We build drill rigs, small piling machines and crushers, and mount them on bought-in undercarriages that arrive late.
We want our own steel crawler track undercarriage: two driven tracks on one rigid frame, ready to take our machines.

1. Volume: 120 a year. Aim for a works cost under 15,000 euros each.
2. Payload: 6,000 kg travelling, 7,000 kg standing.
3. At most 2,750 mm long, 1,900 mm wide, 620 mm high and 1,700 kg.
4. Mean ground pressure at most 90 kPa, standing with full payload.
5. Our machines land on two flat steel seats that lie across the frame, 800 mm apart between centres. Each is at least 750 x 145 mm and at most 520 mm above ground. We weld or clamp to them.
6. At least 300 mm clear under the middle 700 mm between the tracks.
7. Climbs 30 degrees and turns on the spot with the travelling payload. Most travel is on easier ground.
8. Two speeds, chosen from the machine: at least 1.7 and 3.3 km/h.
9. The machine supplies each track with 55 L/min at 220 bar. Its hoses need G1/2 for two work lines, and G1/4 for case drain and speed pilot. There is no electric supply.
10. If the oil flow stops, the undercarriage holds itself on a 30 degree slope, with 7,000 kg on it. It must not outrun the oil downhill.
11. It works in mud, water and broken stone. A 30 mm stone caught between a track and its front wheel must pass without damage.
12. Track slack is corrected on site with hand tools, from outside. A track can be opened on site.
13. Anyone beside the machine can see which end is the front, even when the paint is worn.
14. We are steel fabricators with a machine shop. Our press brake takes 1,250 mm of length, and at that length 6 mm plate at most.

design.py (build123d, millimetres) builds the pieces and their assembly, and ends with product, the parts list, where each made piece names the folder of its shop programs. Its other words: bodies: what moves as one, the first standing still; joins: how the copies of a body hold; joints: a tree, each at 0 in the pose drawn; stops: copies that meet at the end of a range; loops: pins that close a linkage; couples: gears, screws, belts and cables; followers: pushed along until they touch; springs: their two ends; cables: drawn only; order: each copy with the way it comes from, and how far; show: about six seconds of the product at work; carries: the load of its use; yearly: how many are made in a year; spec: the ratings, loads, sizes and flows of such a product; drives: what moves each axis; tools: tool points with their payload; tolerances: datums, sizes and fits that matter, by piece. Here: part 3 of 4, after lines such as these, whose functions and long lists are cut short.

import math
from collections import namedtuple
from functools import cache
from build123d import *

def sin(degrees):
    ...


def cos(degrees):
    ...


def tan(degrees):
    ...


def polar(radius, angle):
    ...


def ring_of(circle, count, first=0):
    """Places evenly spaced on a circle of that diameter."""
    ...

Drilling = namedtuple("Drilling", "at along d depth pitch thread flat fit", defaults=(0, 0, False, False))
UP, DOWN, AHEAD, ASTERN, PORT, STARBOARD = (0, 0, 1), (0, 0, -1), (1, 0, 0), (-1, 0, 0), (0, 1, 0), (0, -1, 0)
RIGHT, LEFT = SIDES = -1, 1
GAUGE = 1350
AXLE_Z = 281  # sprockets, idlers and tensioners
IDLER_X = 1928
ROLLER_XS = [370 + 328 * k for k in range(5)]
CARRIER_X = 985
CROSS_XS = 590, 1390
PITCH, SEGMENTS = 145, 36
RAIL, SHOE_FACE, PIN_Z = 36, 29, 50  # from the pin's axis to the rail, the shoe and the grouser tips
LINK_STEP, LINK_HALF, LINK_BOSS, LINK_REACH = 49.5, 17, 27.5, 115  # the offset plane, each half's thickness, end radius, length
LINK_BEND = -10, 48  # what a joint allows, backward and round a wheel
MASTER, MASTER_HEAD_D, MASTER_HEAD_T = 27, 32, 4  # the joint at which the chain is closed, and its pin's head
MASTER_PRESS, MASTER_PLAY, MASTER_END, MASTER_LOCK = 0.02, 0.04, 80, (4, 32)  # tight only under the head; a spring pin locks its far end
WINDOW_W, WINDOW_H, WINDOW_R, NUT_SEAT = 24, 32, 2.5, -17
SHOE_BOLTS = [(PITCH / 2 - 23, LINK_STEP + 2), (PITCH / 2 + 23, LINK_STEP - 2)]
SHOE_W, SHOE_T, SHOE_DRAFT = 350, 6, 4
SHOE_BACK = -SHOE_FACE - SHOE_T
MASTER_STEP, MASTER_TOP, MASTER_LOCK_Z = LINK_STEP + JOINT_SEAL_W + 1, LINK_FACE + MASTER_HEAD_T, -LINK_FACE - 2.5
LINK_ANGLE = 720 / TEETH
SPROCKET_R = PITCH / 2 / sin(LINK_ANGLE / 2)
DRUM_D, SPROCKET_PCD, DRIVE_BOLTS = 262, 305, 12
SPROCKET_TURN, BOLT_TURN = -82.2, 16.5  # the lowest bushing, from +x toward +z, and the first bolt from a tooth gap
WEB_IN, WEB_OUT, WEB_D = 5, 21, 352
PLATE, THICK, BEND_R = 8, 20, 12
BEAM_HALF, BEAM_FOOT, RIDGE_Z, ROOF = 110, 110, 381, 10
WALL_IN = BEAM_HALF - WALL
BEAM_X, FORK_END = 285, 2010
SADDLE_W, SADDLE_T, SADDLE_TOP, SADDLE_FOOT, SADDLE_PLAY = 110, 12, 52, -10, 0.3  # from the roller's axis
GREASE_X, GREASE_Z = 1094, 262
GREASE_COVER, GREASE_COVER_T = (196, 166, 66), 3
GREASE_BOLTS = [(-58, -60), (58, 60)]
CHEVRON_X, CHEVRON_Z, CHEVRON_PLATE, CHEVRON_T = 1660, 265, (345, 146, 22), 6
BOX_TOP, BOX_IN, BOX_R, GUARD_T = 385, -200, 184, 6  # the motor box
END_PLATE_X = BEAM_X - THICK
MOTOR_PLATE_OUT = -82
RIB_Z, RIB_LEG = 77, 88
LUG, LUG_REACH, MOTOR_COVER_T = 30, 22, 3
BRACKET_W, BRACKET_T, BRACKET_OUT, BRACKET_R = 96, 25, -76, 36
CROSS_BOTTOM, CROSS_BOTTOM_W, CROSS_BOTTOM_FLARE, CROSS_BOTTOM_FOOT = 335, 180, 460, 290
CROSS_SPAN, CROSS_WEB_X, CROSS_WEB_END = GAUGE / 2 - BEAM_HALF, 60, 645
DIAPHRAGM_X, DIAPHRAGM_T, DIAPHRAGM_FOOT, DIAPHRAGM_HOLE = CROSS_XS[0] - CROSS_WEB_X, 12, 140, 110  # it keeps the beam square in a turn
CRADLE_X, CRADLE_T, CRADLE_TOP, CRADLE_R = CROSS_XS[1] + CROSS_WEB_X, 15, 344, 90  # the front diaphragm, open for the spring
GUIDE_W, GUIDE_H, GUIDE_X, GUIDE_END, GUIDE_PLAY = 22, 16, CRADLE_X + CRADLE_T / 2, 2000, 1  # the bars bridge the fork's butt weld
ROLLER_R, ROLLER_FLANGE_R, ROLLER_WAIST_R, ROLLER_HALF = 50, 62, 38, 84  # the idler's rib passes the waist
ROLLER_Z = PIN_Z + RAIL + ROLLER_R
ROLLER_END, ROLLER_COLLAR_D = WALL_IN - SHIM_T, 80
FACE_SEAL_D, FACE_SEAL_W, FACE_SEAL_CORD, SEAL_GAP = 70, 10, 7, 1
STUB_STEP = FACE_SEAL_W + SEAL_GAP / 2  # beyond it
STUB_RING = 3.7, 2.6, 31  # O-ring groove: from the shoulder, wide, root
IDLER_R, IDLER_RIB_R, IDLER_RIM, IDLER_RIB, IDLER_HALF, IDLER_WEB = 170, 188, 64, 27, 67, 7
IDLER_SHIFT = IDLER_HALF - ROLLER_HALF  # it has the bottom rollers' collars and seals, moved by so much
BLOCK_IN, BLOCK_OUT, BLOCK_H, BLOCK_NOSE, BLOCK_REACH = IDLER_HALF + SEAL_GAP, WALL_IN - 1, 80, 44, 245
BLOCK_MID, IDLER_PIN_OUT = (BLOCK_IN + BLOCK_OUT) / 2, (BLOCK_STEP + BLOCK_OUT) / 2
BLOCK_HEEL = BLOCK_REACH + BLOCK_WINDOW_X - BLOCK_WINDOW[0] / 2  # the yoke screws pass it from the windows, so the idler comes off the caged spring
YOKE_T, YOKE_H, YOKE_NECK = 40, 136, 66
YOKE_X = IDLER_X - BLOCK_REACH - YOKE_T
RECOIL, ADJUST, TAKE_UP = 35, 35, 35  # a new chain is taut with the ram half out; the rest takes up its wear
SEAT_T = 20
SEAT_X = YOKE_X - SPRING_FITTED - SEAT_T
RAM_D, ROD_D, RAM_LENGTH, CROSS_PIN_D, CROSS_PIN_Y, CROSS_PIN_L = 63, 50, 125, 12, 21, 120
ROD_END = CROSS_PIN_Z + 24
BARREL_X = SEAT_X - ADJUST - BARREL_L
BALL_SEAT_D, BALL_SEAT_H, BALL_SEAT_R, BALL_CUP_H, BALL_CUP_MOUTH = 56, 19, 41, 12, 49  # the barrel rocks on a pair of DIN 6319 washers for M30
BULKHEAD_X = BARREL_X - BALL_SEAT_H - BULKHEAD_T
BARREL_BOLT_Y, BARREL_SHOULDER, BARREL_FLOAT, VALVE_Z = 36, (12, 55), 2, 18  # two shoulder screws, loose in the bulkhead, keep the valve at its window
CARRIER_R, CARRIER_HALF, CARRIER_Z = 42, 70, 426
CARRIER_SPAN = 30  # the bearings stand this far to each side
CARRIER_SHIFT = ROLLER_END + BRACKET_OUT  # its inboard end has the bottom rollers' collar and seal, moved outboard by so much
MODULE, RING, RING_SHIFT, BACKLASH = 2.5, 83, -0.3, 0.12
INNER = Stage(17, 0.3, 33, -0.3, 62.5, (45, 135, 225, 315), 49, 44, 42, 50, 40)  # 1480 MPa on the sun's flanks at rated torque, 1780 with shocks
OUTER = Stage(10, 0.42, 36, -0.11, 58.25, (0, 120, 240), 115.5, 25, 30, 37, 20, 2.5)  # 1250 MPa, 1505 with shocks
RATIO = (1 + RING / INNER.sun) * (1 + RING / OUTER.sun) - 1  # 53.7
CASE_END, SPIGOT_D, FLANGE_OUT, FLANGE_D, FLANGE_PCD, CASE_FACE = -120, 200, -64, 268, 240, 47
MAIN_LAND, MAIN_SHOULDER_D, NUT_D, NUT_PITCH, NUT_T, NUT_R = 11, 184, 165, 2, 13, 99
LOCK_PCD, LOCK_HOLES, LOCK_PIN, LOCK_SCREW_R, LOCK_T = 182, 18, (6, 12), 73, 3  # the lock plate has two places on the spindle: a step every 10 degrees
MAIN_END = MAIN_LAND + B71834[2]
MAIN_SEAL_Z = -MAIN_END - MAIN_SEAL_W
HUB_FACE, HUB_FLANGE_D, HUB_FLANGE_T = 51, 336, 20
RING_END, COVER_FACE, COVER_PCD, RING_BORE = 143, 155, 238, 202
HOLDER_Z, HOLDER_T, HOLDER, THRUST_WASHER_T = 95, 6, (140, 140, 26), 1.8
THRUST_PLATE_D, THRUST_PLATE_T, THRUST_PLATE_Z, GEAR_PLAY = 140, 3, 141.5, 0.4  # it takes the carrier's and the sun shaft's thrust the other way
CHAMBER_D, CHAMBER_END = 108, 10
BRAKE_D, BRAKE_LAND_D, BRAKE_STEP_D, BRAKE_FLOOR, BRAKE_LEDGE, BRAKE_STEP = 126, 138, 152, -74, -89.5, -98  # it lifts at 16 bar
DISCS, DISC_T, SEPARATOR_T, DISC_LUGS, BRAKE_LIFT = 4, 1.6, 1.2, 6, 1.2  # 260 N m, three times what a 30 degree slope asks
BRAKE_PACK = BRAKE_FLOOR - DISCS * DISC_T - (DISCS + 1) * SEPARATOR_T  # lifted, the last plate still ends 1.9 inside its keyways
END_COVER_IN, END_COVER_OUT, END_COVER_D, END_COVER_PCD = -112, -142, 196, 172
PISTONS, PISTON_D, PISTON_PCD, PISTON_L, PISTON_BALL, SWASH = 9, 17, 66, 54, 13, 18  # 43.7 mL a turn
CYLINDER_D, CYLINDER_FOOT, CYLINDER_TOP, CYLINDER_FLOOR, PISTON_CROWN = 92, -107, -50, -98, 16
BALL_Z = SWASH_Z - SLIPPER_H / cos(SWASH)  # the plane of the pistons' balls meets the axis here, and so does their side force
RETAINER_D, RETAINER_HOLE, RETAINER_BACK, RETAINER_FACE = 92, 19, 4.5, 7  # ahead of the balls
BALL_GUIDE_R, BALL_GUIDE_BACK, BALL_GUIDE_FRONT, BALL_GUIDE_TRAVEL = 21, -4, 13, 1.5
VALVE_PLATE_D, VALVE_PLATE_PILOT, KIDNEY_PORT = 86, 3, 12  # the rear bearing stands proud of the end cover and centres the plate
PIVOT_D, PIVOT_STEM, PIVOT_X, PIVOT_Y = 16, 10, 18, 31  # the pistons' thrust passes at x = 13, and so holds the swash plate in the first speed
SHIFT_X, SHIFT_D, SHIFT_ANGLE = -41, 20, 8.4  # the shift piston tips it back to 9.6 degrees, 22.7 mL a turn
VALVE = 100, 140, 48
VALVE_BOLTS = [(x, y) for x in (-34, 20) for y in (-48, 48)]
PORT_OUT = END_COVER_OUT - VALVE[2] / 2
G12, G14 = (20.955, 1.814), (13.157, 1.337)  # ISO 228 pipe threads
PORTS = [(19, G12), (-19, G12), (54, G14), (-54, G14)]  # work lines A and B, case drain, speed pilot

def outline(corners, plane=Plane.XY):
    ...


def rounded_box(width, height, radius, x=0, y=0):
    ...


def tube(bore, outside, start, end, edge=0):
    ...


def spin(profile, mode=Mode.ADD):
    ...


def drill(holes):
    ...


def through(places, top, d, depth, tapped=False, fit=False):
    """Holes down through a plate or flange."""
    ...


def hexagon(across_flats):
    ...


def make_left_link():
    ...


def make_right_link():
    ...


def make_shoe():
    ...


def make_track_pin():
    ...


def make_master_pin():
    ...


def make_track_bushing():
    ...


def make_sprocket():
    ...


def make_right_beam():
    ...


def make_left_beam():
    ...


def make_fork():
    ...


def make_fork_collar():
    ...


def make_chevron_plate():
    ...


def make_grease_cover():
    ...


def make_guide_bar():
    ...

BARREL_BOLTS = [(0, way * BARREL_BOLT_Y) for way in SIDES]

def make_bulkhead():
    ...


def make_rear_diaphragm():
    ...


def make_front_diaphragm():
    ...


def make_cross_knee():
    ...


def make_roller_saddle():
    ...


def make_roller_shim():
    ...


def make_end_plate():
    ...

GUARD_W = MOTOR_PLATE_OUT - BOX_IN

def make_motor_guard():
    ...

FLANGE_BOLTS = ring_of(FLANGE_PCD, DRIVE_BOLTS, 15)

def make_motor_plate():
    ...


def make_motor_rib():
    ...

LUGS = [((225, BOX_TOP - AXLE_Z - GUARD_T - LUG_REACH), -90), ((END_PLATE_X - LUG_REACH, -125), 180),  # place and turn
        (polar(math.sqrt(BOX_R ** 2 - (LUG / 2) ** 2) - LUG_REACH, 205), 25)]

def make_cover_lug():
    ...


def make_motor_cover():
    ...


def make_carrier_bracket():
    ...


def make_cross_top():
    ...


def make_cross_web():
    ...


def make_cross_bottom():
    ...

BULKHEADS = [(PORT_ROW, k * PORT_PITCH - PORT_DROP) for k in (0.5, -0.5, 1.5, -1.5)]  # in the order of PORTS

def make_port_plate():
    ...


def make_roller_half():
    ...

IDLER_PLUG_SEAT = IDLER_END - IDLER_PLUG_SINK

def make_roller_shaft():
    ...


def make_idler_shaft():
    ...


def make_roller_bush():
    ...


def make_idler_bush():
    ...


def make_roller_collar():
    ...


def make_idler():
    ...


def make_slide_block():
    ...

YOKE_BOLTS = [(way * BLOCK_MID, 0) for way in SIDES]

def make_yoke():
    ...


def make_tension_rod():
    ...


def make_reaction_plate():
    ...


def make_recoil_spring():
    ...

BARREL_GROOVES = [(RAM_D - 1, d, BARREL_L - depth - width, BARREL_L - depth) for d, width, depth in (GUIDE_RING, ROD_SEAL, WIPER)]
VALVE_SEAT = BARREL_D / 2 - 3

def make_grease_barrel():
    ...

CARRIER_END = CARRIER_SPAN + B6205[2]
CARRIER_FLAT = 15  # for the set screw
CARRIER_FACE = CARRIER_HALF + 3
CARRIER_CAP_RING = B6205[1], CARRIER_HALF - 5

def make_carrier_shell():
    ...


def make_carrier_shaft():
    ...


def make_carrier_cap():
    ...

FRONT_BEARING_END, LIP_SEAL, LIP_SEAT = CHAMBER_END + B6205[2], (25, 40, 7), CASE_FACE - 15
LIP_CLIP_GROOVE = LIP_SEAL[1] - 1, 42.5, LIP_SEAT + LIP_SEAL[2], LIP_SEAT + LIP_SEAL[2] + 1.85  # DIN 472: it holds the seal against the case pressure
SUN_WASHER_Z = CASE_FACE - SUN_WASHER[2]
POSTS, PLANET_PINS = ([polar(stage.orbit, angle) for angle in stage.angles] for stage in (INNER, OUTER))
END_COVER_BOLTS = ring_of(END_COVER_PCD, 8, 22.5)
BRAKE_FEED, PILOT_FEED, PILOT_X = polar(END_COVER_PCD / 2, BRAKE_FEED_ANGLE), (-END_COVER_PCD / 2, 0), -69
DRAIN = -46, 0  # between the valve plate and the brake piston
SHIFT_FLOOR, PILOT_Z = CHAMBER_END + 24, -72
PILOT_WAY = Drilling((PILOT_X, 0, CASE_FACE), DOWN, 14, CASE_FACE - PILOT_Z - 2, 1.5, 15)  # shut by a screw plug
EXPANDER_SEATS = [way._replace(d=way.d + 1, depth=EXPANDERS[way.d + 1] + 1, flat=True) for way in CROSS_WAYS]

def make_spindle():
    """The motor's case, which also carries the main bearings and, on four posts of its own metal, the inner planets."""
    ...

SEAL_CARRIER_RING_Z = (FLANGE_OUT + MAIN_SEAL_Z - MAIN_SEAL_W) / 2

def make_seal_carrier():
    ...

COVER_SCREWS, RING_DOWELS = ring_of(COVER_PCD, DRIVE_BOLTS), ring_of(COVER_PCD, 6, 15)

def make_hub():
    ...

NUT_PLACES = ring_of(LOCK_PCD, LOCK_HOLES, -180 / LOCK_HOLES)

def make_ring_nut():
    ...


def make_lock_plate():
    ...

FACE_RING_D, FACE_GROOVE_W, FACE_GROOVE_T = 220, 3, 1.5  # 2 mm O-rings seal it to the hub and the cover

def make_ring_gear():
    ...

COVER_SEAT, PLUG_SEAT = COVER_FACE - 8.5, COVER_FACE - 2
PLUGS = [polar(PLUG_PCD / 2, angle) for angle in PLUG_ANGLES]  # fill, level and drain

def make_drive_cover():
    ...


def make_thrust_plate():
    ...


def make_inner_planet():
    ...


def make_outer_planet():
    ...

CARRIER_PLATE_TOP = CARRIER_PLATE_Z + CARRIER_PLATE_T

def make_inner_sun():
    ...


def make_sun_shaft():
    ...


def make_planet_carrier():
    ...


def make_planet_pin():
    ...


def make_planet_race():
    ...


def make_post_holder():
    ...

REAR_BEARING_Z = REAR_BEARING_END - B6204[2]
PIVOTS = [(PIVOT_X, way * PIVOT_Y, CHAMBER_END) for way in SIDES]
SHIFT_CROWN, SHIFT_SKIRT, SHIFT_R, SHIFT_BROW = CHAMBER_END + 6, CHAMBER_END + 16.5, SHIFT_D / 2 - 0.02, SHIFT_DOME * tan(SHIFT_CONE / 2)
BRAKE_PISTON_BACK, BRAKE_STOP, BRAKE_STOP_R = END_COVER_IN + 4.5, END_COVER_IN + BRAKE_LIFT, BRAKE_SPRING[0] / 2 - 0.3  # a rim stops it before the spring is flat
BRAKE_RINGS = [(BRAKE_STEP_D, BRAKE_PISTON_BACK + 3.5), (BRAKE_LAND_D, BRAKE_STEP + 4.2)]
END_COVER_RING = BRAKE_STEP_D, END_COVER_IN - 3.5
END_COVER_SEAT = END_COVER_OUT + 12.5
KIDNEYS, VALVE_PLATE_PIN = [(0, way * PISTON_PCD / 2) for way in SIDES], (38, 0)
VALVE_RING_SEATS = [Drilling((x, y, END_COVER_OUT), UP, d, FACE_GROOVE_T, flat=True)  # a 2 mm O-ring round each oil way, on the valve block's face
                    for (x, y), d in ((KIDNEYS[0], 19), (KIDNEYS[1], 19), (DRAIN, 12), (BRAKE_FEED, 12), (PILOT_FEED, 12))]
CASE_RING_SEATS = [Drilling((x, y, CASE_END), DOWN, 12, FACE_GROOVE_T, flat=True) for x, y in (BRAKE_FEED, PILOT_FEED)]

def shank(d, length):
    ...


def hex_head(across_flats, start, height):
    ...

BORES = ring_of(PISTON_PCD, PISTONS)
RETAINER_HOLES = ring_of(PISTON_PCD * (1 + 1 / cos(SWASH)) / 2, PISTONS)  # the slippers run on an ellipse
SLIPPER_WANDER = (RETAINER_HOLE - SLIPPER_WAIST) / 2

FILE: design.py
def make_brake_valve():
    length, width, height = VALVE
    with BuildPart() as valve:
        extrude(outline(rounded_box(length, width, 8), Plane.XY.offset(END_COVER_OUT)), -height)
        ear = [(-40, 32), *((*polar(END_COVER_D / 2 - 1, angle), 4) for angle in (172, 187, 202, 217, 233)), (-40, -66)]
        extrude(outline(ear, Plane.XY.offset(END_COVER_OUT)), -16)  # over the brake and pilot feeds
        for way in SIDES:  # the spool's spring caps
            extrude(outline(hexagon(27), Plane((-7, way * width / 2, PORT_OUT), AHEAD, (0, way, 0))), 14)
        extrude(outline(hexagon(19), Plane((-length / 2, -30, PORT_OUT - 8), PORT, ASTERN)), 22)  # the reducing valve's cartridge
        drill([*through(VALVE_BOLTS, END_COVER_OUT, 11, height), *through(KIDNEYS, END_COVER_OUT, KIDNEY_PORT, 20),
               *through([DRAIN, BRAKE_FEED, PILOT_FEED], END_COVER_OUT, 6, 10),
               *(Drilling((length / 2, y, PORT_OUT), ASTERN, thread[0], 16, flat=True) for y, thread in PORTS)])
    return valve.part


HOSES = {G12: (20, 27, 12), G14: (13, 19, 6)}  # hose diameter, spanner size, bore
HOSE_END_L = 56


def hose_end(thread, stud):
    """A straight adapter with the hose's swivel nut and crimped ferrule on it."""
    hose, spanner, bore = HOSES[thread]
    with BuildPart() as fitting:
        shank(thread[0], stud)
        hex_head(spanner, 0, 9)
        spin(tube(0, hose - 2, 9, 13))
        hex_head(spanner - 2, 13, 15)
        spin(tube(0, hose + 4, 28, HOSE_END_L, 1))
        drill([Drilling((0, 0, -stud), UP, bore, stud + HOSE_END_L, flat=True)])
    return fitting.part


# ================================================================ the chain's line
IDLER_PIN_R = math.hypot(IDLER_R + RAIL + 0.2, PITCH / 2)
SAG = 11
FIRST_PIN = SPROCKET_TURN - LINK_ANGLE  # pin 0 lies on the sprocket at this angle


def pin_line(slack):
    """The line of the pins, as (length, function of the fraction): round the sprocket, under the rollers, round the idler, over the carrier roller.
    Slack adds to the upper run's sag; if it is negative, the idler yields by so much."""
    sag, idler_x = SAG + max(slack, 0), IDLER_X + min(slack, 0)

    def arc(x, r, start, end):
        return r * math.radians(end - start), lambda f: (x + r * cos(start + f * (end - start)), AXLE_Z + r * sin(start + f * (end - start)))

    def span(a, b, drop=0):
        return math.dist(a, b), lambda f: (a[0] + f * (b[0] - a[0]), a[1] + f * (b[1] - a[1]) - drop * sin(180 * f) ** 2)

    def touch(x, r, point, way):
        dx, dz = point[0] - x, point[1] - AXLE_Z
        return math.degrees(math.atan2(dz, dx) + way * math.acos(r / math.hypot(dx, dz)))

    heel, toe = (ROLLER_XS[0] - PITCH, PIN_Z), (ROLLER_XS[-1] + PITCH, PIN_Z)
    fore, aft = ((CARRIER_X + way * PITCH, CARRIER_Z + CARRIER_R + RAIL) for way in (1, -1))
    sprocket, idler = arc(0, SPROCKET_R, 90, 360 + touch(0, SPROCKET_R, heel, -1)), arc(idler_x, IDLER_PIN_R, touch(idler_x, IDLER_PIN_R, toe, 1), 90)
    return [sprocket, span(sprocket[1](1), heel), span(heel, toe), span(toe, idler[1](0)), idler, span(idler[1](1), fore, sag), span(fore, aft),
            span(aft, sprocket[1](0), sag)]


def walk(angle, slack):
    """The pins, a pitch apart from the one at that angle on the sprocket, and how far the last overshoots the first."""
    line = pin_line(slack)
    total = sum(length for length, _ in line)

    def pin_at(s):
        s %= total
        for length, at in line:
            if s <= length:
                return at(s / length)
            s -= length
        return line[0][1](0)

    start = s = SPROCKET_R * math.radians((angle - 90) % 360)
    pins = [pin_at(s)]
    for _ in range(SEGMENTS):
        s += PITCH
        for _ in range(6):
            s += PITCH - math.dist(pin_at(s), pins[-1])
        pins.append(pin_at(s))
    return pins, s - start - total


@cache
def chain_slack(travel):
    """The slack at which the chain closes, with the sprocket turned forward by so many degrees."""
    low, high = -5, 20
    for _ in range(18):
        slack = (low + high) / 2
        low, high = (slack, high) if walk(FIRST_PIN - travel, slack)[1] > 0 else (low, slack)
    return slack


def chain_pins(travel=0):
    return walk(FIRST_PIN - travel, chain_slack(round(travel % LINK_ANGLE, 4)))[0]


@cache
def headings(travel=0):
    pins = chain_pins(travel)
    return [math.degrees(math.atan2(b[1] - a[1], b[0] - a[0])) for a, b in zip(pins, pins[1:])]


# ================================================================ places, bodies, joins and order
PLACES, BODIES, JOINS, JOINTS, ORDER = {}, {"frame": []}, [], [], []
STOPS, LOOPS, COUPLES, FOLLOWERS, SPRINGS, CABLES, DRIVES = [], [], [], [], [], [], []
NAME = {RIGHT: "right", LEFT: "left"}
FLIP = Rot(180, 0, 0)


def put(piece, place, body="frame"):
    PLACES.setdefault(piece, []).append(place)
    name = f"{piece}-{len(PLACES[piece])}"
    BODIES.setdefault(body, []).append(name)
    return name


def join(kind, copy, *others):
    JOINS.extend([copy, other, kind] for other in others)


def step(copies, way=None, travel=0, **more):
    copies = [copies] if isinstance(copies, str) else list(copies)
    return {"put": copies, **({"from": list(way), "travel": travel} if way else {}), **more}


def group(name, steps, way, travel, **more):
    return [{"group": name, "steps": steps}, step("@" + name, way, travel, **more)]


def hinge(name, on, at, axis=PORT, **more):
    JOINTS.append({"name": name, "type": "hinge", "on": on, "moves": name, "at": list(at), "axis": list(axis), **more})


def slide(name, on, at, axis, **more):
    JOINTS.append({"name": name, "type": "slide", "on": on, "moves": name, "at": list(at), "axis": list(axis), **more})


def at_plane(origin, x_dir, z_dir):
    return Plane(origin, x_dir, z_dir).location


def up(frame, z):
    return frame * Pos(0, 0, z)


def point(place):
    return list(place.position)


def heading_of(frame, direction):
    """A direction of that frame, in the product."""
    return (frame * Pos(*direction)).position - frame.position


def wheel(side, x, z):
    """The frame of a wheel's pieces: x forward, z outboard."""
    return at_plane((x, side * GAUGE / 2, z), AHEAD, (0, side, 0))


def upright(side, x, z, out, thickness):
    """For a plate whose outline is in x and z, and that lies from out to out + thickness."""
    return at_plane((x, side * (GAUGE / 2 + out) + (thickness if side > 0 else 0), z), AHEAD, STARBOARD)


def lay_side_frame(side):
    y, outboard, inboard = side * GAUGE / 2, (0, side, 0), (0, -side, 0)
    main, fork, collar = (put(piece, Pos(0, y)) for piece in (f"{NAME[side].title()} beam", "Fork", "Fork collar"))
    bulkheads = [put(piece, at_plane((x, y, AXLE_Z), PORT, AHEAD)) for piece, x in (
        ("Rear diaphragm", DIAPHRAGM_X - DIAPHRAGM_T / 2), ("Bulkhead", BULKHEAD_X), ("Front diaphragm", CRADLE_X - CRADLE_T / 2))]
    saddles = [put("Roller saddle", upright(side, x, ROLLER_Z, out, SADDLE_T)) for x in ROLLER_XS for out in (-WALL_IN, WALL_IN - SADDLE_T)]
    guides = [put("Guide bar", Pos((GUIDE_X + GUIDE_END) / 2, y + a * (WALL_IN - GUIDE_W / 2),
                                   AXLE_Z + b * ((BLOCK_H + GUIDE_H) / 2 + (GUIDE_PLAY if b > 0 else 0.1))))
              for a in SIDES for b in SIDES]
    chevrons = put("Chevron plate", upright(side, CHEVRON_X, CHEVRON_Z, BEAM_HALF, CHEVRON_T))
    end = put("End plate", at_plane((END_PLATE_X + (THICK if side < 0 else 0), y, 0), outboard, (side, 0, 0)))
    seat = put("Motor plate", upright(side, 0, AXLE_Z, MOTOR_PLATE_OUT - THICK, THICK))
    ribs = [put("Motor rib", at_plane((END_PLATE_X, y + side * (MOTOR_PLATE_OUT - THICK), AXLE_Z + way * RIB_Z - side * PLATE / 2), ASTERN, (0, 0, side)))
            for way in SIDES]
    guard = put("Motor guard", upright(side, 0, AXLE_Z, BOX_IN, GUARD_W))
    lugs = [put("Cover lug", upright(side, x, AXLE_Z + z, BOX_IN, THICK) * Rot(0, 0, turn)) for (x, z), turn in LUGS]
    nuts = [put("Weld nut", wheel(side, GREASE_X + x, GREASE_Z + z) * Pos(0, 0, WALL_IN) * FLIP) for x, z in GREASE_BOLTS]
    bracket = put("Carrier bracket", at_plane((CARRIER_X, y + side * (BRACKET_OUT - BRACKET_T / 2), CARRIER_Z), (-side, 0, 0), outboard))
    join("weld", main, *bulkheads, *saddles[:-2], fork, *guides, end, bracket, *nuts)
    join("weld", fork, *guides, *saddles[-2:], collar, chevrons)
    join("weld", bulkheads[-1], *guides)
    join("weld", seat, end, guard, *ribs)
    join("weld", end, guard, lugs[1], *ribs)
    join("weld", guard, lugs[0], lugs[2])
    fork_steps = [step(fork), step(saddles[-2:], DOWN, 90), step(guides, AHEAD, 600), step(collar, UP, 40), step(chevrons, outboard, 20)]
    return main, [
        step(main), step(bulkheads, DOWN, 300), step(nuts, inboard, 20), step(saddles[:-2], DOWN, 90), *group(f"{NAME[side]} fork", fork_steps, AHEAD, 80),
        step(end, ASTERN, 40), step(bracket, UP, 50), step(seat, ASTERN, 40), step(ribs, inboard, 120), step(guard, inboard, 140), step(lugs, inboard, 30)]


def lay_cross_member(x, beams):
    bottom = put("Cross bottom", Pos(x, 0, CROSS_BOTTOM))
    webs = [put("Cross web", at_plane((x + way * CROSS_WEB_X - PLATE / 2, 0, 0), PORT, AHEAD)) for way in SIDES]
    top = put("Cross top", Pos(x, 0, 0))
    for piece in (bottom, top, *webs):
        join("weld", piece, *beams)
    for web in webs:
        join("weld", web, bottom, top)
    return bottom, [step(bottom, DOWN, 300), step(webs, UP, 150), step(top, UP, 120)]


def lay_knee(side, main, cross_bottom):
    inboard = (0, -side, 0)
    knee = put("Cross knee", at_plane((CRADLE_X + side * PLATE / 2, side * CROSS_SPAN, CROSS_BOTTOM), inboard, (-side, 0, 0)))
    join("weld", knee, main, cross_bottom)
    return step(knee, inboard, 30)

def lay_seal_half(kind, place, seat, body):
    """One half of a floating seal, pressed into its seat; gives the steps that put it there."""
    iron, rubber = put(f"{kind} iron", place, body), put(f"{kind} rubber", place, body)
    join("press", rubber, iron, seat)
    return [step(copy, heading_of(place, DOWN), 50) for copy in (rubber, iron)]


def lay_plain_bearing(side, place, half, bush, shells, body, collars, fixed_body):
    """The bushes, floating seals and O-rings at both ends of a wheel, and the steps that close it."""
    steps, ends, face = [], (place, place * FLIP), half + SEAL_GAP / 2
    for end, shell, collar, way in zip(ends, shells, collars, (side, -side)):
        bearing, ring = put(bush, end, body), put("Shaft O-ring", end * Pos(0, 0, half + STUB_STEP + STUB_RING[0]), fixed_body)
        join("press", shell, bearing)
        steps += [step(bearing, (0, way, 0), 110), *lay_seal_half("Floating seal", end * Pos(0, 0, face) * FLIP, shell, body), step(ring, (0, way, 0), 25),
                  *group(f"sealed {collar}", [step(collar), *lay_seal_half("Floating seal", end * Pos(0, 0, face), collar, fixed_body)], (0, way, 0), 45)]
    return steps


def from_both_ends(side, copies, travel):
    return [step(copy, (0, way * side, 0), travel) for copy, way in zip(copies, (1, -1))]


def lay_roller(side, number):
    body, place = f"{NAME[side]} roller {number + 1}", wheel(side, ROLLER_XS[number], ROLLER_Z)
    ends, outboard = (place, place * FLIP), (0, side, 0)
    halves, shaft = [put("Roller half", end, body) for end in ends], put("Roller shaft", place)
    collars = [put("Roller collar", end) for end in ends]
    oil_plug = put("Oil plug", place * Pos(0, 0, ROLLER_END - 44))
    shims = [put("Roller shim", up(end, ROLLER_END)) for end in ends]
    washers = [put("Roller washer", end * Pos(0, 0, BEAM_HALF)) for end in ends]
    bolts = [put("Roller bolt", end * Pos(0, 0, BEAM_HALF + 3)) for end in ends]
    join("weld", *halves)  # girth weld in the chamfers
    join("press", shaft, *collars)
    hinge(body, "frame", place.position)
    steps = [step(halves[0]), step(halves[1], (0, -side, 0), 20), step(shaft, outboard, 200),
             *lay_plain_bearing(side, place, ROLLER_HALF, "Roller bush", halves, body, collars, "frame"), step(oil_plug, outboard, 60)]
    return [*group(body, steps, DOWN, 150), step(shims, DOWN, 80)], washers, bolts


def lay_idler(side):
    name, y, outboard = NAME[side], side * GAUGE / 2, (0, side, 0)
    body, yoke_body, rod_body = f"{name} idler", f"{name} recoil", f"{name} adjuster"
    place = wheel(side, IDLER_X, AXLE_Z)
    ends = place, place * FLIP

    def along(x, x_dir=PORT):
        return at_plane((x, y, AXLE_Z), x_dir, AHEAD)

    idler, shaft = put("Idler", place, body), put("Idler shaft", place, yoke_body)
    blocks, collars = ([put(piece, up(end, shift), yoke_body) for end in ends] for piece, shift in (("Slide block", 0), ("Roller collar", IDLER_SHIFT)))
    pins = [put("Idler pin", end * Pos(0, 30, IDLER_PIN_OUT) * Rot(90, 0, 0), yoke_body) for end in ends]
    oil_plug = put("Oil plug", place * Pos(0, 0, IDLER_PLUG_SEAT - 1), yoke_body)
    yoke = put("Yoke", along(YOKE_X), yoke_body)
    bolts = [put("Yoke screw", along(YOKE_X) * Pos(*at, YOKE_T + BLOCK_HEEL), yoke_body) for at in YOKE_BOLTS]
    cross_pins = [put("Cross pin", Pos(YOKE_X + YOKE_T / 2, y + way * CROSS_PIN_Y, AXLE_Z + YOKE_H / 2 - CROSS_PIN_L + 5), yoke_body) for way in SIDES]
    rod, seat = put("Tension rod", along(SEAT_X), rod_body), put("Reaction plate", along(SEAT_X), rod_body)
    spring = put("Recoil spring", along(SEAT_X + SEAT_T))
    barrel_place = along(BARREL_X, outboard)
    barrel = put("Grease barrel", barrel_place)
    rings = [put(piece, up(barrel_place, sizes[2])) for piece, sizes in zip(("Rod guide ring", "Rod seal", "Rod wiper"), BARREL_GROOVES)]
    ball_seat = [put(piece, up(barrel_place, -BALL_SEAT_H)) for piece in ("Ball washer", "Ball cup")]
    valve_seat = barrel_place * Pos(VALVE_SEAT, 0, VALVE_Z) * Rot(0, 90, 0)
    valve_seal, valve = put("Bonded seal", valve_seat), put("Grease valve", up(valve_seat, 1.5))
    screws = [put("Barrel screw", barrel_place * Pos(x, v) * FLIP) for x, v in BARREL_BOLTS]
    join("press", yoke, *cross_pins)
    join("press", rod, seat)
    join("press", shaft, *collars)
    for block, pin in zip(blocks, pins):
        join("press", block, pin)
    slide(rod_body, "frame", (SEAT_X, y, AXLE_Z), AHEAD, range=[-ADJUST, TAKE_UP], after={yoke_body: -TAKE_UP}, holds_by="load")
    slide(yoke_body, rod_body, (SEAT_X, y, AXLE_Z), AHEAD, range=[-RECOIL, 0])
    hinge(body, yoke_body, place.position)
    STOPS.extend([{"joint": rod_body, "at": -ADJUST, "between": [seat, barrel]},
                  *({"joint": yoke_body, "at": end, "between": [cross_pins[0], rod]} for end in (-RECOIL, 0))])
    SPRINGS.append({"copy": spring, "from": [rod_body, [SEAT_X + SEAT_T, y, AXLE_Z]], "to": [yoke_body, [YOKE_X, y, AXLE_Z]]})
    wheel_steps = [step(idler), step(shaft, outboard, 180), *lay_plain_bearing(side, place, IDLER_HALF, "Idler bush", (idler, idler), body, collars, yoke_body),
                   step(oil_plug, outboard, 30), *from_both_ends(side, blocks, 40), step(pins, UP, 80)]
    spring_steps = [step(rod), step(seat, AHEAD, ROD_END + 10), step(spring, AHEAD, ROD_END), step(yoke, AHEAD, 60), step(cross_pins, UP, 130),
                    *group(body, wheel_steps, AHEAD, 60), *(step(bolt, path=[[80, 0, 0], [0, way * 50, 0]]) for bolt, way in zip(bolts, SIDES))]
    barrel_steps = [step(barrel), *(step(ring, AHEAD, 50) for ring in rings), *(step(washer, ASTERN, 40) for washer in ball_seat)]
    return [*group(f"{name} barrel", barrel_steps, AHEAD, 1000), step(screws, ASTERN, 80), step(valve_seal, outboard, 90), step(valve, outboard, 90),
            *group(f"{name} tensioner", spring_steps, AHEAD, 900)]


def lay_carrier_roller(side):
    body, place, outboard, inboard = f"{NAME[side]} carrier roller", wheel(side, CARRIER_X, CARRIER_Z), (0, side, 0), (0, -side, 0)
    shell, cap = put("Carrier shell", place, body), put("Carrier cap", place, body)
    shaft = put("Carrier shaft", place * Rot(0, 0, 90 + 90 * side))
    bearings = [[put("Bearing 6205 inner", place * Pos(0, 0, z)), put("Bearing 6205 outer", place * Pos(0, 0, z), body)] for z in (-CARRIER_END, CARRIER_SPAN)]
    end = up(place, CARRIER_SHIFT) * FLIP
    collar, ring = put("Roller collar", end), put("Shaft O-ring", up(end, ROLLER_HALF + STUB_STEP + STUB_RING[0]))
    face = up(end, ROLLER_HALF + SEAL_GAP / 2)
    clip = put("Circlip", place * Pos(0, 0, CARRIER_END + 0.05))
    cap_ring, filler = put("O-ring 48", up(place, CARRIER_CAP_RING[1]), body), put("Carrier oil plug", up(place, CARRIER_FACE), body)
    screw = put("Carrier set screw", Pos(CARRIER_X, side * (GAUGE / 2 + BRACKET_OUT - BRACKET_T / 2), CARRIER_Z + CARRIER_FLAT + 20))
    join("press", shell, cap, *(outer for _, outer in bearings))
    join("press", shaft, collar, *(inner for inner, _ in bearings))
    hinge(body, "frame", place.position)
    steps = [step(shell), step(bearings[0], inboard, 40), *lay_seal_half("Floating seal", face * FLIP, shell, body), step(shaft, inboard, 140),
             step(ring, inboard, 40), *group(f"sealed {collar}", [step(collar), *lay_seal_half("Floating seal", face, collar, "frame")], inboard, 60),
             step(bearings[1], outboard, 45), step(clip, outboard, 30), *group(f"sealed {cap}", [step(cap), step(cap_ring, inboard, 10)], outboard, 15),
             step(filler, outboard, 15)]
    return [*group(body, steps, outboard, 220), step(screw, UP, 30)]


def planet_turn(stage, ring, carrier):
    return carrier + RING / stage.planet * (ring - carrier)


def sun_turn(stage, ring, carrier):
    """A planet with an even number of teeth meets the sun half a pitch on."""
    planet_at = carrier + stage.angles[0]
    return planet_at - RING / stage.sun * (ring - planet_at) + (0 if stage.planet % 2 else 180 / stage.sun)


def lay_swash_plate(side, axle, case):
    """The swash plate on its two pivots, and the piston that tilts it to the second speed."""
    body, shift_body, inboard = f"{NAME[side]} swash plate", f"{NAME[side]} shift piston", (0, -side, 0)
    pivot, bore = axle * Pos(PIVOT_X, 0, CHAMBER_END), axle * Pos(SHIFT_X, 0)
    pivots = [put("Swash pivot", axle * Pos(*at)) for at in PIVOTS]
    shifter, spring = put("Shift piston", bore, shift_body), put("Shift spring", up(bore, SHIFT_CROWN))
    swash = put("Swash plate", axle, body)
    join("press", case, *pivots)
    hinge(body, "frame", pivot.position, (0, 0, side), range=[0, SHIFT_ANGLE], holds_by="load")
    slide(shift_body, "frame", up(bore, CHAMBER_END).position, inboard, range=[-1, 9], holds_by="load")
    FOLLOWERS.append({"joint": shift_body, "between": [shifter, swash], "toward": 1})
    SPRINGS.append({"copy": spring, "from": ["frame", point(up(bore, SHIFT_FLOOR))], "to": [shift_body, point(up(bore, SHIFT_CROWN))]})
    return [step(spring, inboard, 160), step([*pivots, shifter], inboard, 160), step(swash, inboard, 150)]


def lay_rotating_group(side, axle, spinning):
    """Nine pistons stand on slippers, which the block's spring holds on the swash plate through the ball guide and the retainer."""
    name, outboard = NAME[side], (0, side, 0)
    rotor, swash_body, guide_body, retainer_body = (f"{name} {body}" for body in ("motor", "swash plate", "ball guide", "retainer"))
    tilted = up(axle, BALL_Z) * Rot(0, SWASH, 0)
    normal, slope, retainer_place = heading_of(tilted, UP), heading_of(tilted, AHEAD), tilted * axle.inverse() * spinning
    block, spring = (put(piece, spinning, rotor) for piece in ("Cylinder block", "Block spring"))
    guide, retainer = put("Ball guide", up(spinning, BALL_Z), guide_body), put("Slipper retainer", retainer_place, retainer_body)
    slide(guide_body, rotor, tilted.position, outboard, range=[-BALL_GUIDE_TRAVEL, 0.5])
    JOINTS.append({"name": retainer_body, "type": "turn-slide", "on": swash_body, "moves": retainer_body, "at": point(tilted), "axis": list(slope),
                   "about": list(normal * side), "range": [-7, 1]})
    LOOPS.extend({"type": "slot", "between": [retainer_body, guide_body], "at": point(tilted), "axis": list(normal), "along": list(heading_of(tilted, way))}
                 for way in (AHEAD, PORT))  # an open ball seat, which the spring keeps shut
    SPRINGS.append({"copy": spring, "from": [rotor, point(up(axle, CYLINDER_TOP))], "to": [guide_body, point(up(axle, BALL_Z + BALL_GUIDE_BACK))]})
    stroke, steps = PISTON_PCD / 2 * tan(SWASH) + 1, [step(retainer)]
    for number, (at, hole) in enumerate(zip(BORES, RETAINER_HOLES)):
        body, slipper_body, bore = f"{name} piston {number + 1}", f"{name} slipper {number + 1}", spinning * Pos(*at)
        drop = bore.position.X * tan(SWASH)
        ball = up(bore, BALL_Z - drop)
        unit = [put("Piston", ball, body), put("Slipper", at_plane(ball.position, slope, normal), slipper_body)]
        slide(body, rotor, ball.position, outboard, range=[drop - stroke, drop + stroke], holds_by="load")
        JOINTS.append({"name": slipper_body, "type": "turn-slide", "on": retainer_body, "moves": slipper_body, "at": point(tilted),
                       "axis": list((ball.position - tilted.position).normalized()), "about": list(normal), "range": [-SLIPPER_WANDER, SLIPPER_WANDER]})
        LOOPS.append({"type": "ball", "between": [slipper_body, body], "at": point(ball)})
        lift = RETAINER_FACE + 2.6
        way_out = ((retainer_place * Pos(*hole)).position - ball.position, normal * lift,
                   slope * ((RETAINER_BACK + RETAINER_FACE) / 2 - lift) * tan(SWASH), Vector(outboard) * (PISTON_L + 10))
        steps.append(step(unit, path=[list(move) for move in way_out]))
    # The retainer goes round with the ball guide that is pressed into it, and the slippers in its holes keep it in step.
    COUPLES.append({"follows": f"{retainer_body}.turn", "drive": rotor, "ratio": 1, "between": [retainer, guide], "friction": True})
    return block, [step(block), step(spring, outboard, 35), step(guide, outboard, 20), *group(f"{name} pistons", steps, outboard, 70)]


def lay_brake(side, axle, spinning, back):
    """The spring clamps the discs; drive pressure, reduced to 30 bar, lifts the piston by its step."""
    body, inboard, layer, pack = f"{NAME[side]} brake piston", (0, -side, 0), SEPARATOR_T + DISC_T, []
    for k in range(DISCS + 1):
        pack.append(put("Separator plate", up(axle, BRAKE_FLOOR - SEPARATOR_T - k * layer)))
        if k < DISCS:
            pack.append(put("Friction disc", up(spinning, BRAKE_FLOOR + 0.025 - (k + 1) * layer), f"{NAME[side]} motor"))
    piston, spring = put("Brake piston", axle, body), put("Brake spring", axle)
    rings = [put(f"O-ring {bore - 4}", up(axle, z), body) for bore, z in BRAKE_RINGS]
    slide(body, "frame", up(axle, BRAKE_PACK).position, inboard, range=[0, BRAKE_LIFT], holds_by="load")
    STOPS.extend({"joint": body, "at": end, "between": [piston, stop]} for end, stop in ((0, pack[-1]), (BRAKE_LIFT, back)))
    SPRINGS.append({"copy": spring, "from": ["frame", point(up(axle, END_COVER_IN))], "to": [body, point(up(axle, BRAKE_PISTON_BACK))]})
    return [*(step(disc, inboard, 60) for disc in pack), *group(body, [step(piston), *from_both_ends(-side, rings, 10)], inboard, 50), step(spring, inboard, 30)]


def lay_port_rings(axle, seats):
    return [put(f"O-ring {seat.d - 4}", axle * Pos(Vector(seat.at) + Vector(seat.along) * seat.depth / 2)) for seat in seats]


def lay_oil_way_plugs(side, axle, case):
    steps = [step(put("Pilot way plug", axle * Pos(*PILOT_WAY.at)), (0, side, 0), 25)]
    for seat in EXPANDER_SEATS:
        floor = axle * Plane(seat.at, z_dir=-Vector(seat.along)).offset(-seat.depth).location
        stopper = put(f"Expander {seat.d}", floor)
        join("press", case, stopper)  # it slips in, and its ball then spreads it into the wall
        steps.append(step(stopper, heading_of(floor, UP), 25))
    return steps


def lay_motor(side, axle, spinning):
    name, rotor, outboard, inboard = NAME[side], f"{NAME[side]} motor", (0, side, 0), (0, -side, 0)
    case, lip, clip = put("Spindle", axle), put("Motor shaft seal", up(axle, LIP_SEAT)), put("Seal circlip", up(axle, LIP_CLIP_GROOVE[2] + 0.05))
    shaft, (block, rotating_steps) = put("Motor shaft", spinning, rotor), lay_rotating_group(side, axle, spinning)
    front = [put("Bearing 6205 inner", up(axle, CHAMBER_END), rotor), put("Bearing 6205 outer", up(axle, CHAMBER_END))]
    rear = [put("Bearing 6204 inner", up(axle, REAR_BEARING_Z), rotor), put("Bearing 6204 outer", up(axle, REAR_BEARING_Z))]
    back, valve_plate, valve = (put(piece, axle) for piece in ("End cover", "Valve plate", "Brake valve"))
    ring, pin = put("O-ring 148", up(axle, END_COVER_RING[1])), put("Valve plate pin", axle * Pos(*VALVE_PLATE_PIN, END_COVER_IN - 7))
    back_screws = [put("End cover screw", axle * Pos(x, y, END_COVER_SEAT) * FLIP) for x, y in END_COVER_BOLTS]
    valve_screws = [put("Valve screw", axle * Pos(x, y, END_COVER_OUT - VALVE[2]) * FLIP) for x, y in VALVE_BOLTS]
    plugs, case_rings, valve_rings = lay_oil_way_plugs(side, axle, case), lay_port_rings(axle, CASE_RING_SEATS), lay_port_rings(axle, VALVE_RING_SEATS)
    join("press", case, front[1], lip)
    join("press", shaft, front[0], rear[0])
    join("press", back, pin)
    # First speed: 153 N m at 220 bar gives 8200 N m without losses and 7000 with them, at 23 rpm. The 45 rpm are the second speed's, at half the torque
    DRIVES.append({"joint": f"{name} sprocket", "by": [valve_plate, block], "rated": 7000, "peak": 8200, "speed": 270, "brake": True})
    back_steps = [step(back), step([ring, *case_rings], outboard, 10), step(pin, outboard, 15), step(valve_plate, outboard, 15)]
    # The front bearing is pressed onto the shaft on the bench, and into the case by a sleeve on its outer ring; the seal follows over the shaft's chamfer.
    return case, [
        step(case), *plugs, *group(f"{name} motor shaft", [step(shaft), step(front, outboard, 40)], inboard, 180),
        step(lip, outboard, 80), step(clip, outboard, 70), *lay_swash_plate(side, axle, case),
        *group(f"{name} rotating group", rotating_steps, inboard, 130), step(rear, inboard, 20), *lay_brake(side, axle, spinning, back),
        *group(f"{name} end cover", back_steps, inboard, 30), step(back_screws, inboard, 50), step(valve_rings, inboard, 10),
        step(valve, inboard, 20), step(valve_screws, inboard, 70)]


def lay_hub(side, axle, turning, case):
    """The hub on its two bearings, behind the floating seal. When the nut has set their preload, the lock plate is pinned to it and screwed to the spindle."""
    name, body, outboard, inboard = NAME[side], f"{NAME[side]} sprocket", (0, side, 0), (0, -side, 0)
    hub, seal_carrier, nut = put("Hub", turning, body), put("Seal carrier", axle), put("Ring nut", axle)
    fixed_seal = lay_seal_half("Main seal", up(axle, MAIN_SEAL_Z) * FLIP, seal_carrier, "frame")
    ring = put("O-ring 184", up(axle, SEAL_CARRIER_RING_Z))
    turning_seal = lay_seal_half("Main seal", up(axle, MAIN_SEAL_Z), hub, body)
    mains = [[put("Main bearing inner", up(axle, z)), put("Main bearing outer", up(axle, z), body)] for z in (-MAIN_END, MAIN_LAND)]
    lock, lock_screw = put("Lock plate", up(axle, CASE_FACE)), put("Lock screw", axle * Pos(LOCK_SCREW_R, 0, CASE_FACE + LOCK_T))
    lock_pins = [put("Lock pin", axle * Pos(x, y, CASE_FACE + LOCK_T - LOCK_PIN[1])) for x, y in NUT_PLACES[:2]]
    join("press", nut, *lock_pins)
    join("press", case, seal_carrier, *(inner for inner, _ in mains))
    join("press", hub, *(outer for _, outer in mains))
    return hub, [*group(f"{name} seal carrier", [step(seal_carrier), step(ring, inboard, 10), *fixed_seal], outboard, 170),
                 *group(f"{name} hub", [step(hub), step(mains[0], inboard, 40), step(mains[1], outboard, 50), *turning_seal], outboard, 150),
                 step(nut, outboard, 70), step(lock_pins, outboard, 20), step(lock, outboard, 60), step(lock_screw, outboard, 70)]


def lay_planets(side, stage, axle, hub_turn, carrier_turn, ring):
    """The planets on their needle cages. The inner ones stand on the spindle, the outer ones ride on the carrier."""
    inner, gears, cages = stage is INNER, [], []
    which, on, ring_speed = ("inner", "frame", 1) if inner else ("outer", f"{NAME[side]} planet carrier", 1 + RING / INNER.sun)
    for number, angle in enumerate(stage.angles):
        body, place = f"{NAME[side]} {which} planet {number + 1}", axle * Rot(0, 0, carrier_turn) * Pos(*polar(stage.orbit, angle), stage.z)
        gears.append(put(f"{which.title()} planet", place * Rot(0, 0, planet_turn(stage, hub_turn, carrier_turn + angle) - carrier_turn), body))
        cages.append(put(f"{which.title()} needle cage", up(place, (stage.width - stage.sink - stage.cage) / 2), body))
        hinge(body, on, place.position)
        COUPLES.append({"follows": body, "drive": f"{NAME[side]} sprocket", "ratio": RING / stage.planet * ring_speed, "between": [gears[-1], ring],
                        **({} if inner else {"planet": True})})
    return gears, cages


def lay_gears(side, axle, turns, hub):
    """The two planetary stages in their common ring gear, and the cover."""
    name, outboard = NAME[side], (0, side, 0)
    hub_body, carrier_body, rotor = f"{name} sprocket", f"{name} planet carrier", f"{name} motor"
    turning, carrying, spinning = (axle * Rot(0, 0, turn) for turn in turns)
    ring, cover = put("Ring gear", turning, hub_body), put("Drive cover", turning, hub_body)
    sun, carrier = put("Inner sun", carrying, carrier_body), put("Planet carrier", carrying, carrier_body)
    quill, holder = put("Sun shaft", spinning, rotor), put("Post holder", up(axle, HOLDER_Z))
    sun_washer, thrust_plate = put("Sun thrust washer", up(axle, SUN_WASHER_Z)), put("Thrust plate", up(turning, THRUST_PLATE_Z), hub_body)
    races = [put("Planet race", axle * Pos(*at)) for at in POSTS]
    holder_screws = [put("Holder screw", axle * Pos(*at, HOLDER_Z + HOLDER_T)) for at in POSTS]
    pins = [put("Planet pin", carrying * Pos(*at), carrier_body) for at in PLANET_PINS]
    gears, cages = lay_planets(side, INNER, axle, turns[0], 0, ring)
    outer_gears, outer_cages = lay_planets(side, OUTER, axle, turns[0], turns[1], ring)
    under, over = ([put("Inner thrust washer", axle * Pos(*at, z)) for at in POSTS] for z in (CASE_FACE, HOLDER_Z - THRUST_WASHER_T))
    outer_washers = [put("Outer thrust washer", carrying * Pos(*at, CARRIER_PLATE_TOP), carrier_body) for at in PLANET_PINS]
    dowels = [put("Ring dowel", turning * Pos(x, y, HUB_FACE - 15), hub_body) for x, y in RING_DOWELS]
    screws = [put("Cover screw", turning * Pos(x, y, COVER_SEAT), hub_body) for x, y in COVER_SCREWS]
    plugs = [put("Gear oil plug", turning * Pos(x, y, PLUG_SEAT), hub_body) for x, y in PLUGS]
    hub_ring, cover_ring = (put("O-ring 218", up(axle, z), hub_body) for z in (HUB_FACE + FACE_GROOVE_T / 2, RING_END - FACE_GROOVE_T / 2))
    for piece, pressed in ((carrier, pins), (hub, dowels)):
        join("press", piece, *pressed)
    COUPLES.append({"follows": carrier_body, "drive": f"{name} inner planet 1", "ratio": -INNER.planet / INNER.sun, "between": [sun, gears[0]]})
    COUPLES.append({"follows": rotor, "drive": f"{name} outer planet 1", "ratio": -RATIO / (1 + RING / INNER.sun) * OUTER.planet / RING,
                    "between": [quill, outer_gears[0]], "planet": True})

    def in_turn(*moves):
        return [step(copies, outboard, travel) for copies, travel in moves]

    carrier_steps = [step(carrier), *in_turn((outer_washers, 10), (outer_gears, 20), (outer_cages, 30), (pins, 45))]
    return [*in_turn((sun_washer, 60), (races, 60), (under, 70), (cages, 70), (gears, 70), (over, 20), (holder, 20), (holder_screws, 30), (sun, 80), (dowels, 25)),
            *group(f"{name} ring gear", [step(ring), *from_both_ends(side, (cover_ring, hub_ring), 10)], outboard, 80),
            *group(carrier_body, carrier_steps, outboard, 50), step(quill, outboard, 130),
            *group(f"{name} drive cover", [step(cover), step(thrust_plate, (0, -side, 0), 10)], outboard, 15), *in_turn((screws, 120), (plugs, 20))]


def under_way(side):
    return {f"{NAME[side]} brake piston": BRAKE_LIFT, f"{NAME[side]} swash plate": 0}


def lay_drive(side):
    name, axle, outboard, inboard = NAME[side], wheel(side, 0, AXLE_Z), (0, side, 0), (0, -side, 0)
    hub_turn = -side * SPROCKET_TURN + BOLT_TURN
    carrier_turn = sun_turn(INNER, hub_turn, 0)
    turns = hub_turn, carrier_turn, sun_turn(OUTER, hub_turn, carrier_turn)
    body, turning = f"{name} sprocket", axle * Rot(0, 0, hub_turn)
    hinge(body, "frame", axle.position, after=under_way(side))
    for joint in (f"{name} planet carrier", f"{name} motor"):
        hinge(joint, "frame", axle.position)
    case, motor_steps = lay_motor(side, axle, axle * Rot(0, 0, turns[2]))
    hub, hub_steps = lay_hub(side, axle, turning, case)
    steps = [*motor_steps, *hub_steps, *lay_gears(side, axle, turns, hub)]
    screws = [put("Flange screw", axle * Pos(x, y, MOTOR_PLATE_OUT - THICK) * FLIP) for x, y in FLANGE_BOLTS]
    sprocket = put("Sprocket", turning * Rot(0, 0, -BOLT_TURN), body)
    bolts = [put("Sprocket bolt", turning * Pos(x, y, WEB_OUT), body) for x, y in ring_of(SPROCKET_PCD, DRIVE_BOLTS)]
    return [*group(f"{name} drive", steps, outboard, 150), step(screws, inboard, 150), step(sprocket, outboard, 170), step(bolts, outboard, 45)]


def lay_hoses(side, main, cross_bottom):
    """Four hoses from the valve, through the end plate and along the beam to the port plate, where the host's hoses are screwed on."""
    axle, inboard, x = wheel(side, 0, AXLE_Z), (0, -side, 0), CROSS_XS[0]
    port_plate = put("Port plate", at_plane((x + (PLATE if side > 0 else 0), side * CROSS_SPAN, CROSS_BOTTOM), inboard, (-side, 0, 0)))
    trim = put("Edge trim", at_plane((END_PLATE_X, side * (GAUGE / 2 + PORT_OUT), AXLE_Z), PORT, AHEAD))
    join("weld", port_plate, main, cross_bottom)
    at_drive, at_plate, nuts = [], [], []
    for (y, thread), (dy, dz) in zip(PORTS, BULKHEADS):
        size = "Work" if thread == G12 else "Pilot"
        start = axle * Pos(VALVE[0] / 2, -side * y, PORT_OUT) * Rot(0, 90, 0)
        end = at_plane((x, side * (CROSS_SPAN - dy), CROSS_BOTTOM + dz), UP, ASTERN)
        at_drive.append(put(f"{size} line end", start))
        at_plate.append(put(f"{size} line bulkhead", end))
        nuts.append(put(f"{size} line nut", up(end, -PLATE) * FLIP))
        a, b = (up(place, HOSE_END_L).position for place in (start, end))
        run = a, (BEAM_X + 15, a.Y, a.Z), b
        CABLES.append({"d": HOSES[thread][0], "finish": "black rubber", "through": [["frame", list(at), list(AHEAD)] for at in run]})
    fittings = [step(trim, in_place="wound"), step(at_drive, path=[[20, 0, 0], [0, -side * 80, 0]]), step(at_plate, ASTERN, 45), step(nuts, AHEAD, 35)]
    return step(port_plate, inboard, 30), fittings


def lay_covers(side):
    outboard, inboard = (0, side, 0), (0, -side, 0)
    motor_cover = put("Motor cover", upright(side, 0, AXLE_Z, BOX_IN - MOTOR_COVER_T, MOTOR_COVER_T))
    motor_bolts = [put("Cover bolt", wheel(side, x, AXLE_Z + z) * Pos(0, 0, BOX_IN - MOTOR_COVER_T) * FLIP) for (x, z), _ in LUGS]
    grease_cover = put("Grease cover", upright(side, GREASE_X, GREASE_Z, BEAM_HALF, GREASE_COVER_T))
    grease_bolts = [put("Cover bolt", wheel(side, GREASE_X + x, GREASE_Z + z) * Pos(0, 0, BEAM_HALF + GREASE_COVER_T)) for x, z in GREASE_BOLTS]
    return [step(motor_cover, inboard, 20), step(motor_bolts, inboard, 25), step(grease_cover, outboard, 20), step(grease_bolts, outboard, 25)]


def link_body(side, k):
    return f"{NAME[side]} link {k % SEGMENTS + 1}"


def link_parent(k):
    return None if k == SEGMENTS - 1 else (k - 1) % SEGMENTS if k < SEGMENTS // 2 else k + 1


def lay_track(side):
    y, pins, parts = side * GAUGE / 2, chain_pins(), []
    for k, heading in enumerate(headings()):
        body, place = link_body(side, k), Pos(pins[k][0], y, pins[k][1]) * Rot(0, -heading, 0)
        segment = {
            "links": [put(f"{NAME[hand].title()} link", place, body) for hand in SIDES],
            "pin": put("Master pin" if k == MASTER else "Track pin", place * Rot(-90 * side, 0, 0), body),
            "bushing": put("Track bushing", place * Pos(PITCH, 0) * Rot(90, 0, 0), body),
            "seals": [put("Joint seal", place * Pos(0, hand * LINK_STEP) * Rot(-90 * hand, 0, 0), body) for hand in SIDES],
            "shoe": put("Shoe", place, body),
            "nuts": [put("Track nut", place * Pos(x, hand * v, NUT_SEAT), body) for hand in SIDES for x, v in SHOE_BOLTS],
            "bolts": [put("Track bolt", place * Pos(x, hand * v, SHOE_BACK) * FLIP, body) for hand in SIDES for x, v in SHOE_BOLTS],
            "out": (sin(heading), 0, -cos(heading))}
        parts.append(segment)
        if k == MASTER:
            lock = put("Master pin lock", place * Pos(-MASTER_LOCK[1] / 2, side * MASTER_LOCK_Z) * Rot(0, 90, 0), body)
            closing = [step(segment["pin"], (0, side, 0), 200), step(lock, path=[list(heading_of(place, ASTERN) * 35), [0, -side * SHOE_W / 2, 0]])]
            join("press", segment["pin"], segment["links"][SIDES.index(side)], lock)
        else:
            join("press", segment["pin"], *segment["links"])
        join("press", segment["bushing"], *segment["links"])
    for k in (SEGMENTS - 1, *range(SEGMENTS // 2), *range(SEGMENTS - 2, SEGMENTS // 2 - 1, -1)):
        parent, joint = link_parent(k), k if k < SEGMENTS // 2 else (k + 1) % SEGMENTS
        bent = (headings()[joint] - headings()[joint - 1] + 180) % 360 - 180
        allowed = [-LINK_ANGLE, 0] if parent is None else sorted((bent - limit) * (1 if joint == k else -1) for limit in LINK_BEND)
        hinge(link_body(side, k), f"{NAME[side]} sprocket" if parent is None else link_body(side, parent), (pins[joint][0], y, pins[joint][1]), range=allowed,
              limp=True)
    middle = SEGMENTS // 2
    LOOPS.append({"between": [link_body(side, middle - 1), link_body(side, middle)], "at": [pins[middle][0], y, pins[middle][1]], "axis": list(PORT)})

    steps = []
    for number, segment in enumerate(parts[MASTER:] + parts[:MASTER]):
        links, bushing, pin = segment["links"], segment["bushing"], step(segment["pin"], PORT, 160)
        whole = [step(bushing), *from_both_ends(RIGHT, links, 40), *from_both_ends(LEFT, segment["seals"], 20)]
        if number == 0:
            steps += whole
        elif number == SEGMENTS - 1:
            steps += [*group(f"bushed {links[0]}", whole, segment["out"], 80), pin]
        else:
            steps += [pin, *from_both_ends(RIGHT, segment["seals"], 30), *group(f"bushed {links[0]}", [step(links[0]), step(bushing, PORT, 40)], STARBOARD, 160),
                      step(links[1], PORT, 40)]
    for segment in parts[-2::-1] + parts[-1:]:
        steps += [step(segment["nuts"][:2], STARBOARD, 70), step(segment["nuts"][2:], PORT, 70), step(segment["shoe"], segment["out"], 50),
                  step(segment["bolts"], segment["out"], 50)]
    return [*group(f"{NAME[side]} track", steps, None, 0, in_place="wound"), *closing]


def lay_out():
    frames = {side: lay_side_frame(side) for side in SIDES}
    ORDER.extend(frames[RIGHT][1])
    ORDER.extend(group("left side frame", frames[LEFT][1], PORT, 100))
    bottoms = []
    for x in CROSS_XS:
        bottom, steps = lay_cross_member(x, [frames[side][0] for side in SIDES])
        bottoms.append(bottom)
        ORDER.extend(steps)
    hoses = {side: lay_hoses(side, frames[side][0], bottoms[0]) for side in SIDES}
    ORDER.extend(hoses[side][0] for side in SIDES)
    ORDER.extend(lay_knee(side, frames[side][0], bottoms[1]) for side in SIDES)
    for side in SIDES:
        ORDER.extend(lay_idler(side))
        for number in range(len(ROLLER_XS)):
            steps, washers, bolts = lay_roller(side, number)
            ORDER.extend([*steps, *from_both_ends(side, washers, 15), *from_both_ends(side, bolts, 50)])
        ORDER.extend([*lay_drive(side), *lay_carrier_roller(side), *hoses[side][1], *lay_covers(side)])
    for side in SIDES:
        ORDER.extend(lay_track(side))


def track_pose(side, travel):
    name, turns = NAME[side], [(a - b + 180) % 360 - 180 for a, b in zip(headings(), headings(travel))]
    run = travel / LINK_ANGLE * PITCH
    pose = {f"{name} sprocket": travel, f"{name} idler": travel * SPROCKET_R / IDLER_PIN_R, f"{name} carrier roller": math.degrees(run / CARRIER_R),
            f"{name} recoil": min(chain_slack(round(travel % LINK_ANGLE, 4)), 0)}
    pose.update({f"{name} roller {k + 1}": math.degrees(run / ROLLER_R) for k in range(len(ROLLER_XS))})
    for k in range(SEGMENTS):
        pose[link_body(side, k)] = turns[k] - (travel if link_parent(k) is None else turns[link_parent(k)])
    return {**under_way(side), **{joint: round(value, 4) for joint, value in pose.items()}}


def travel_show():
    ticks = [(k, k) for k in range(1, 25)] + [(24 + k, 24 - k) for k in range(1, 13)] + [(36 - k, 12 + k) for k in range(1, 25)]
    poses = [{**track_pose(RIGHT, a * LINK_ANGLE / 12), **track_pose(LEFT, b * LINK_ANGLE / 12)} for a, b in ticks]
    return [{"move": {**under_way(RIGHT), **under_way(LEFT)}, "seconds": 0.1},
            *({"move": pose, "seconds": 0.08, "steady": True} for pose in poses)]


lay_out()


def placed(piece, shape):
    return [place * shape for place in PLACES[piece]]

if __name__ == "__main__":
    assembly = Compound(children=[
        *placed("Right beam", make_right_beam()),  # Right beam
        *placed("Left beam", make_left_beam()),  # Left beam
        *placed("Fork", make_fork()),  # Fork
        *placed("Fork collar", make_fork_collar()),  # Fork collar
        *placed("Chevron plate", make_chevron_plate()),  # Chevron plate
        *placed("Guide bar", make_guide_bar()),  # Guide bar
        *placed("Bulkhead", make_bulkhead()),  # Bulkhead
        *placed("Rear diaphragm", make_rear_diaphragm()),  # Rear diaphragm
        *placed("Front diaphragm", make_front_diaphragm()),  # Front diaphragm
        *placed("Roller saddle", make_roller_saddle()),  # Roller saddle
        *placed("End plate", make_end_plate()),  # End plate
        *placed("Motor plate", make_motor_plate()),  # Motor plate
        *placed("Motor rib", make_motor_rib()),  # Motor rib
        *placed("Motor guard", make_motor_guard()),  # Motor guard
        *placed("Cover lug", make_cover_lug()),  # Cover lug
        *placed("Carrier bracket", make_carrier_bracket()),  # Carrier bracket
        *placed("Cross top", make_cross_top()),  # Cross top
        *placed("Cross web", make_cross_web()),  # Cross web
        *placed("Cross bottom", make_cross_bottom()),  # Cross bottom
        *placed("Cross knee", make_cross_knee()),  # Cross knee
        *placed("Port plate", make_port_plate()),  # Port plate
        *placed("Motor cover", make_motor_cover()),  # Motor cover
        *placed("Grease cover", make_grease_cover()),  # Grease cover
        *placed("Right link", make_right_link()),  # Right link
        *placed("Left link", make_left_link()),  # Left link
        *placed("Track pin", make_track_pin()),  # Track pin
        *placed("Master pin", make_master_pin()),  # Master pin
        *placed("Track bushing", make_track_bushing()),  # Track bushing
        *placed("Shoe", make_shoe()),  # Shoe
        *placed("Sprocket", make_sprocket()),  # Sprocket
        *placed("Roller half", make_roller_half()),  # Roller half
        *placed("Roller shaft", make_roller_shaft()),  # Roller shaft
        *placed("Roller bush", make_roller_bush()),  # Roller bush
        *placed("Roller collar", make_roller_collar()),  # Roller collar
        *placed("Roller shim", make_roller_shim()),  # Roller shim
        *placed("Idler", make_idler()),  # Idler
        *placed("Idler shaft", make_idler_shaft()),  # Idler shaft
        *placed("Idler bush", make_idler_bush()),  # Idler bush
        *placed("Slide block", make_slide_block()),  # Slide block
        *placed("Yoke", make_yoke()),  # Yoke
        *placed("Tension rod", make_tension_rod()),  # Tension rod
        *placed("Reaction plate", make_reaction_plate()),  # Reaction plate
        *placed("Recoil spring", make_recoil_spring()),  # Recoil spring
        *placed("Grease barrel", make_grease_barrel()),  # Grease barrel
        *placed("Carrier shell", make_carrier_shell()),  # Carrier shell
        *placed("Carrier shaft", make_carrier_shaft()),  # Carrier shaft
        *placed("Carrier cap", make_carrier_cap()),  # Carrier cap
        *placed("Spindle", make_spindle()),  # Spindle
        *placed("Seal carrier", make_seal_carrier()),  # Seal carrier
        *placed("Hub", make_hub()),  # Hub
        *placed("Ring nut", make_ring_nut()),  # Ring nut
        *placed("Lock plate", make_lock_plate()),  # Lock plate
        *placed("Ring gear", make_ring_gear()),  # Ring gear
        *placed("Drive cover", make_drive_cover()),  # Drive cover
        *placed("Thrust plate", make_thrust_plate()),  # Thrust plate
        *placed("Inner planet", make_inner_planet()),  # Inner planet
        *placed("Outer planet", make_outer_planet()),  # Outer planet
        *placed("Inner sun", make_inner_sun()),  # Inner sun
        *placed("Sun shaft", make_sun_shaft()),  # Sun shaft
        *placed("Planet carrier", make_planet_carrier()),  # Planet carrier
        *placed("Planet pin", make_planet_pin()),  # Planet pin
        *placed("Planet race", make_planet_race()),  # Planet race
        *placed("Post holder", make_post_holder()),  # Post holder
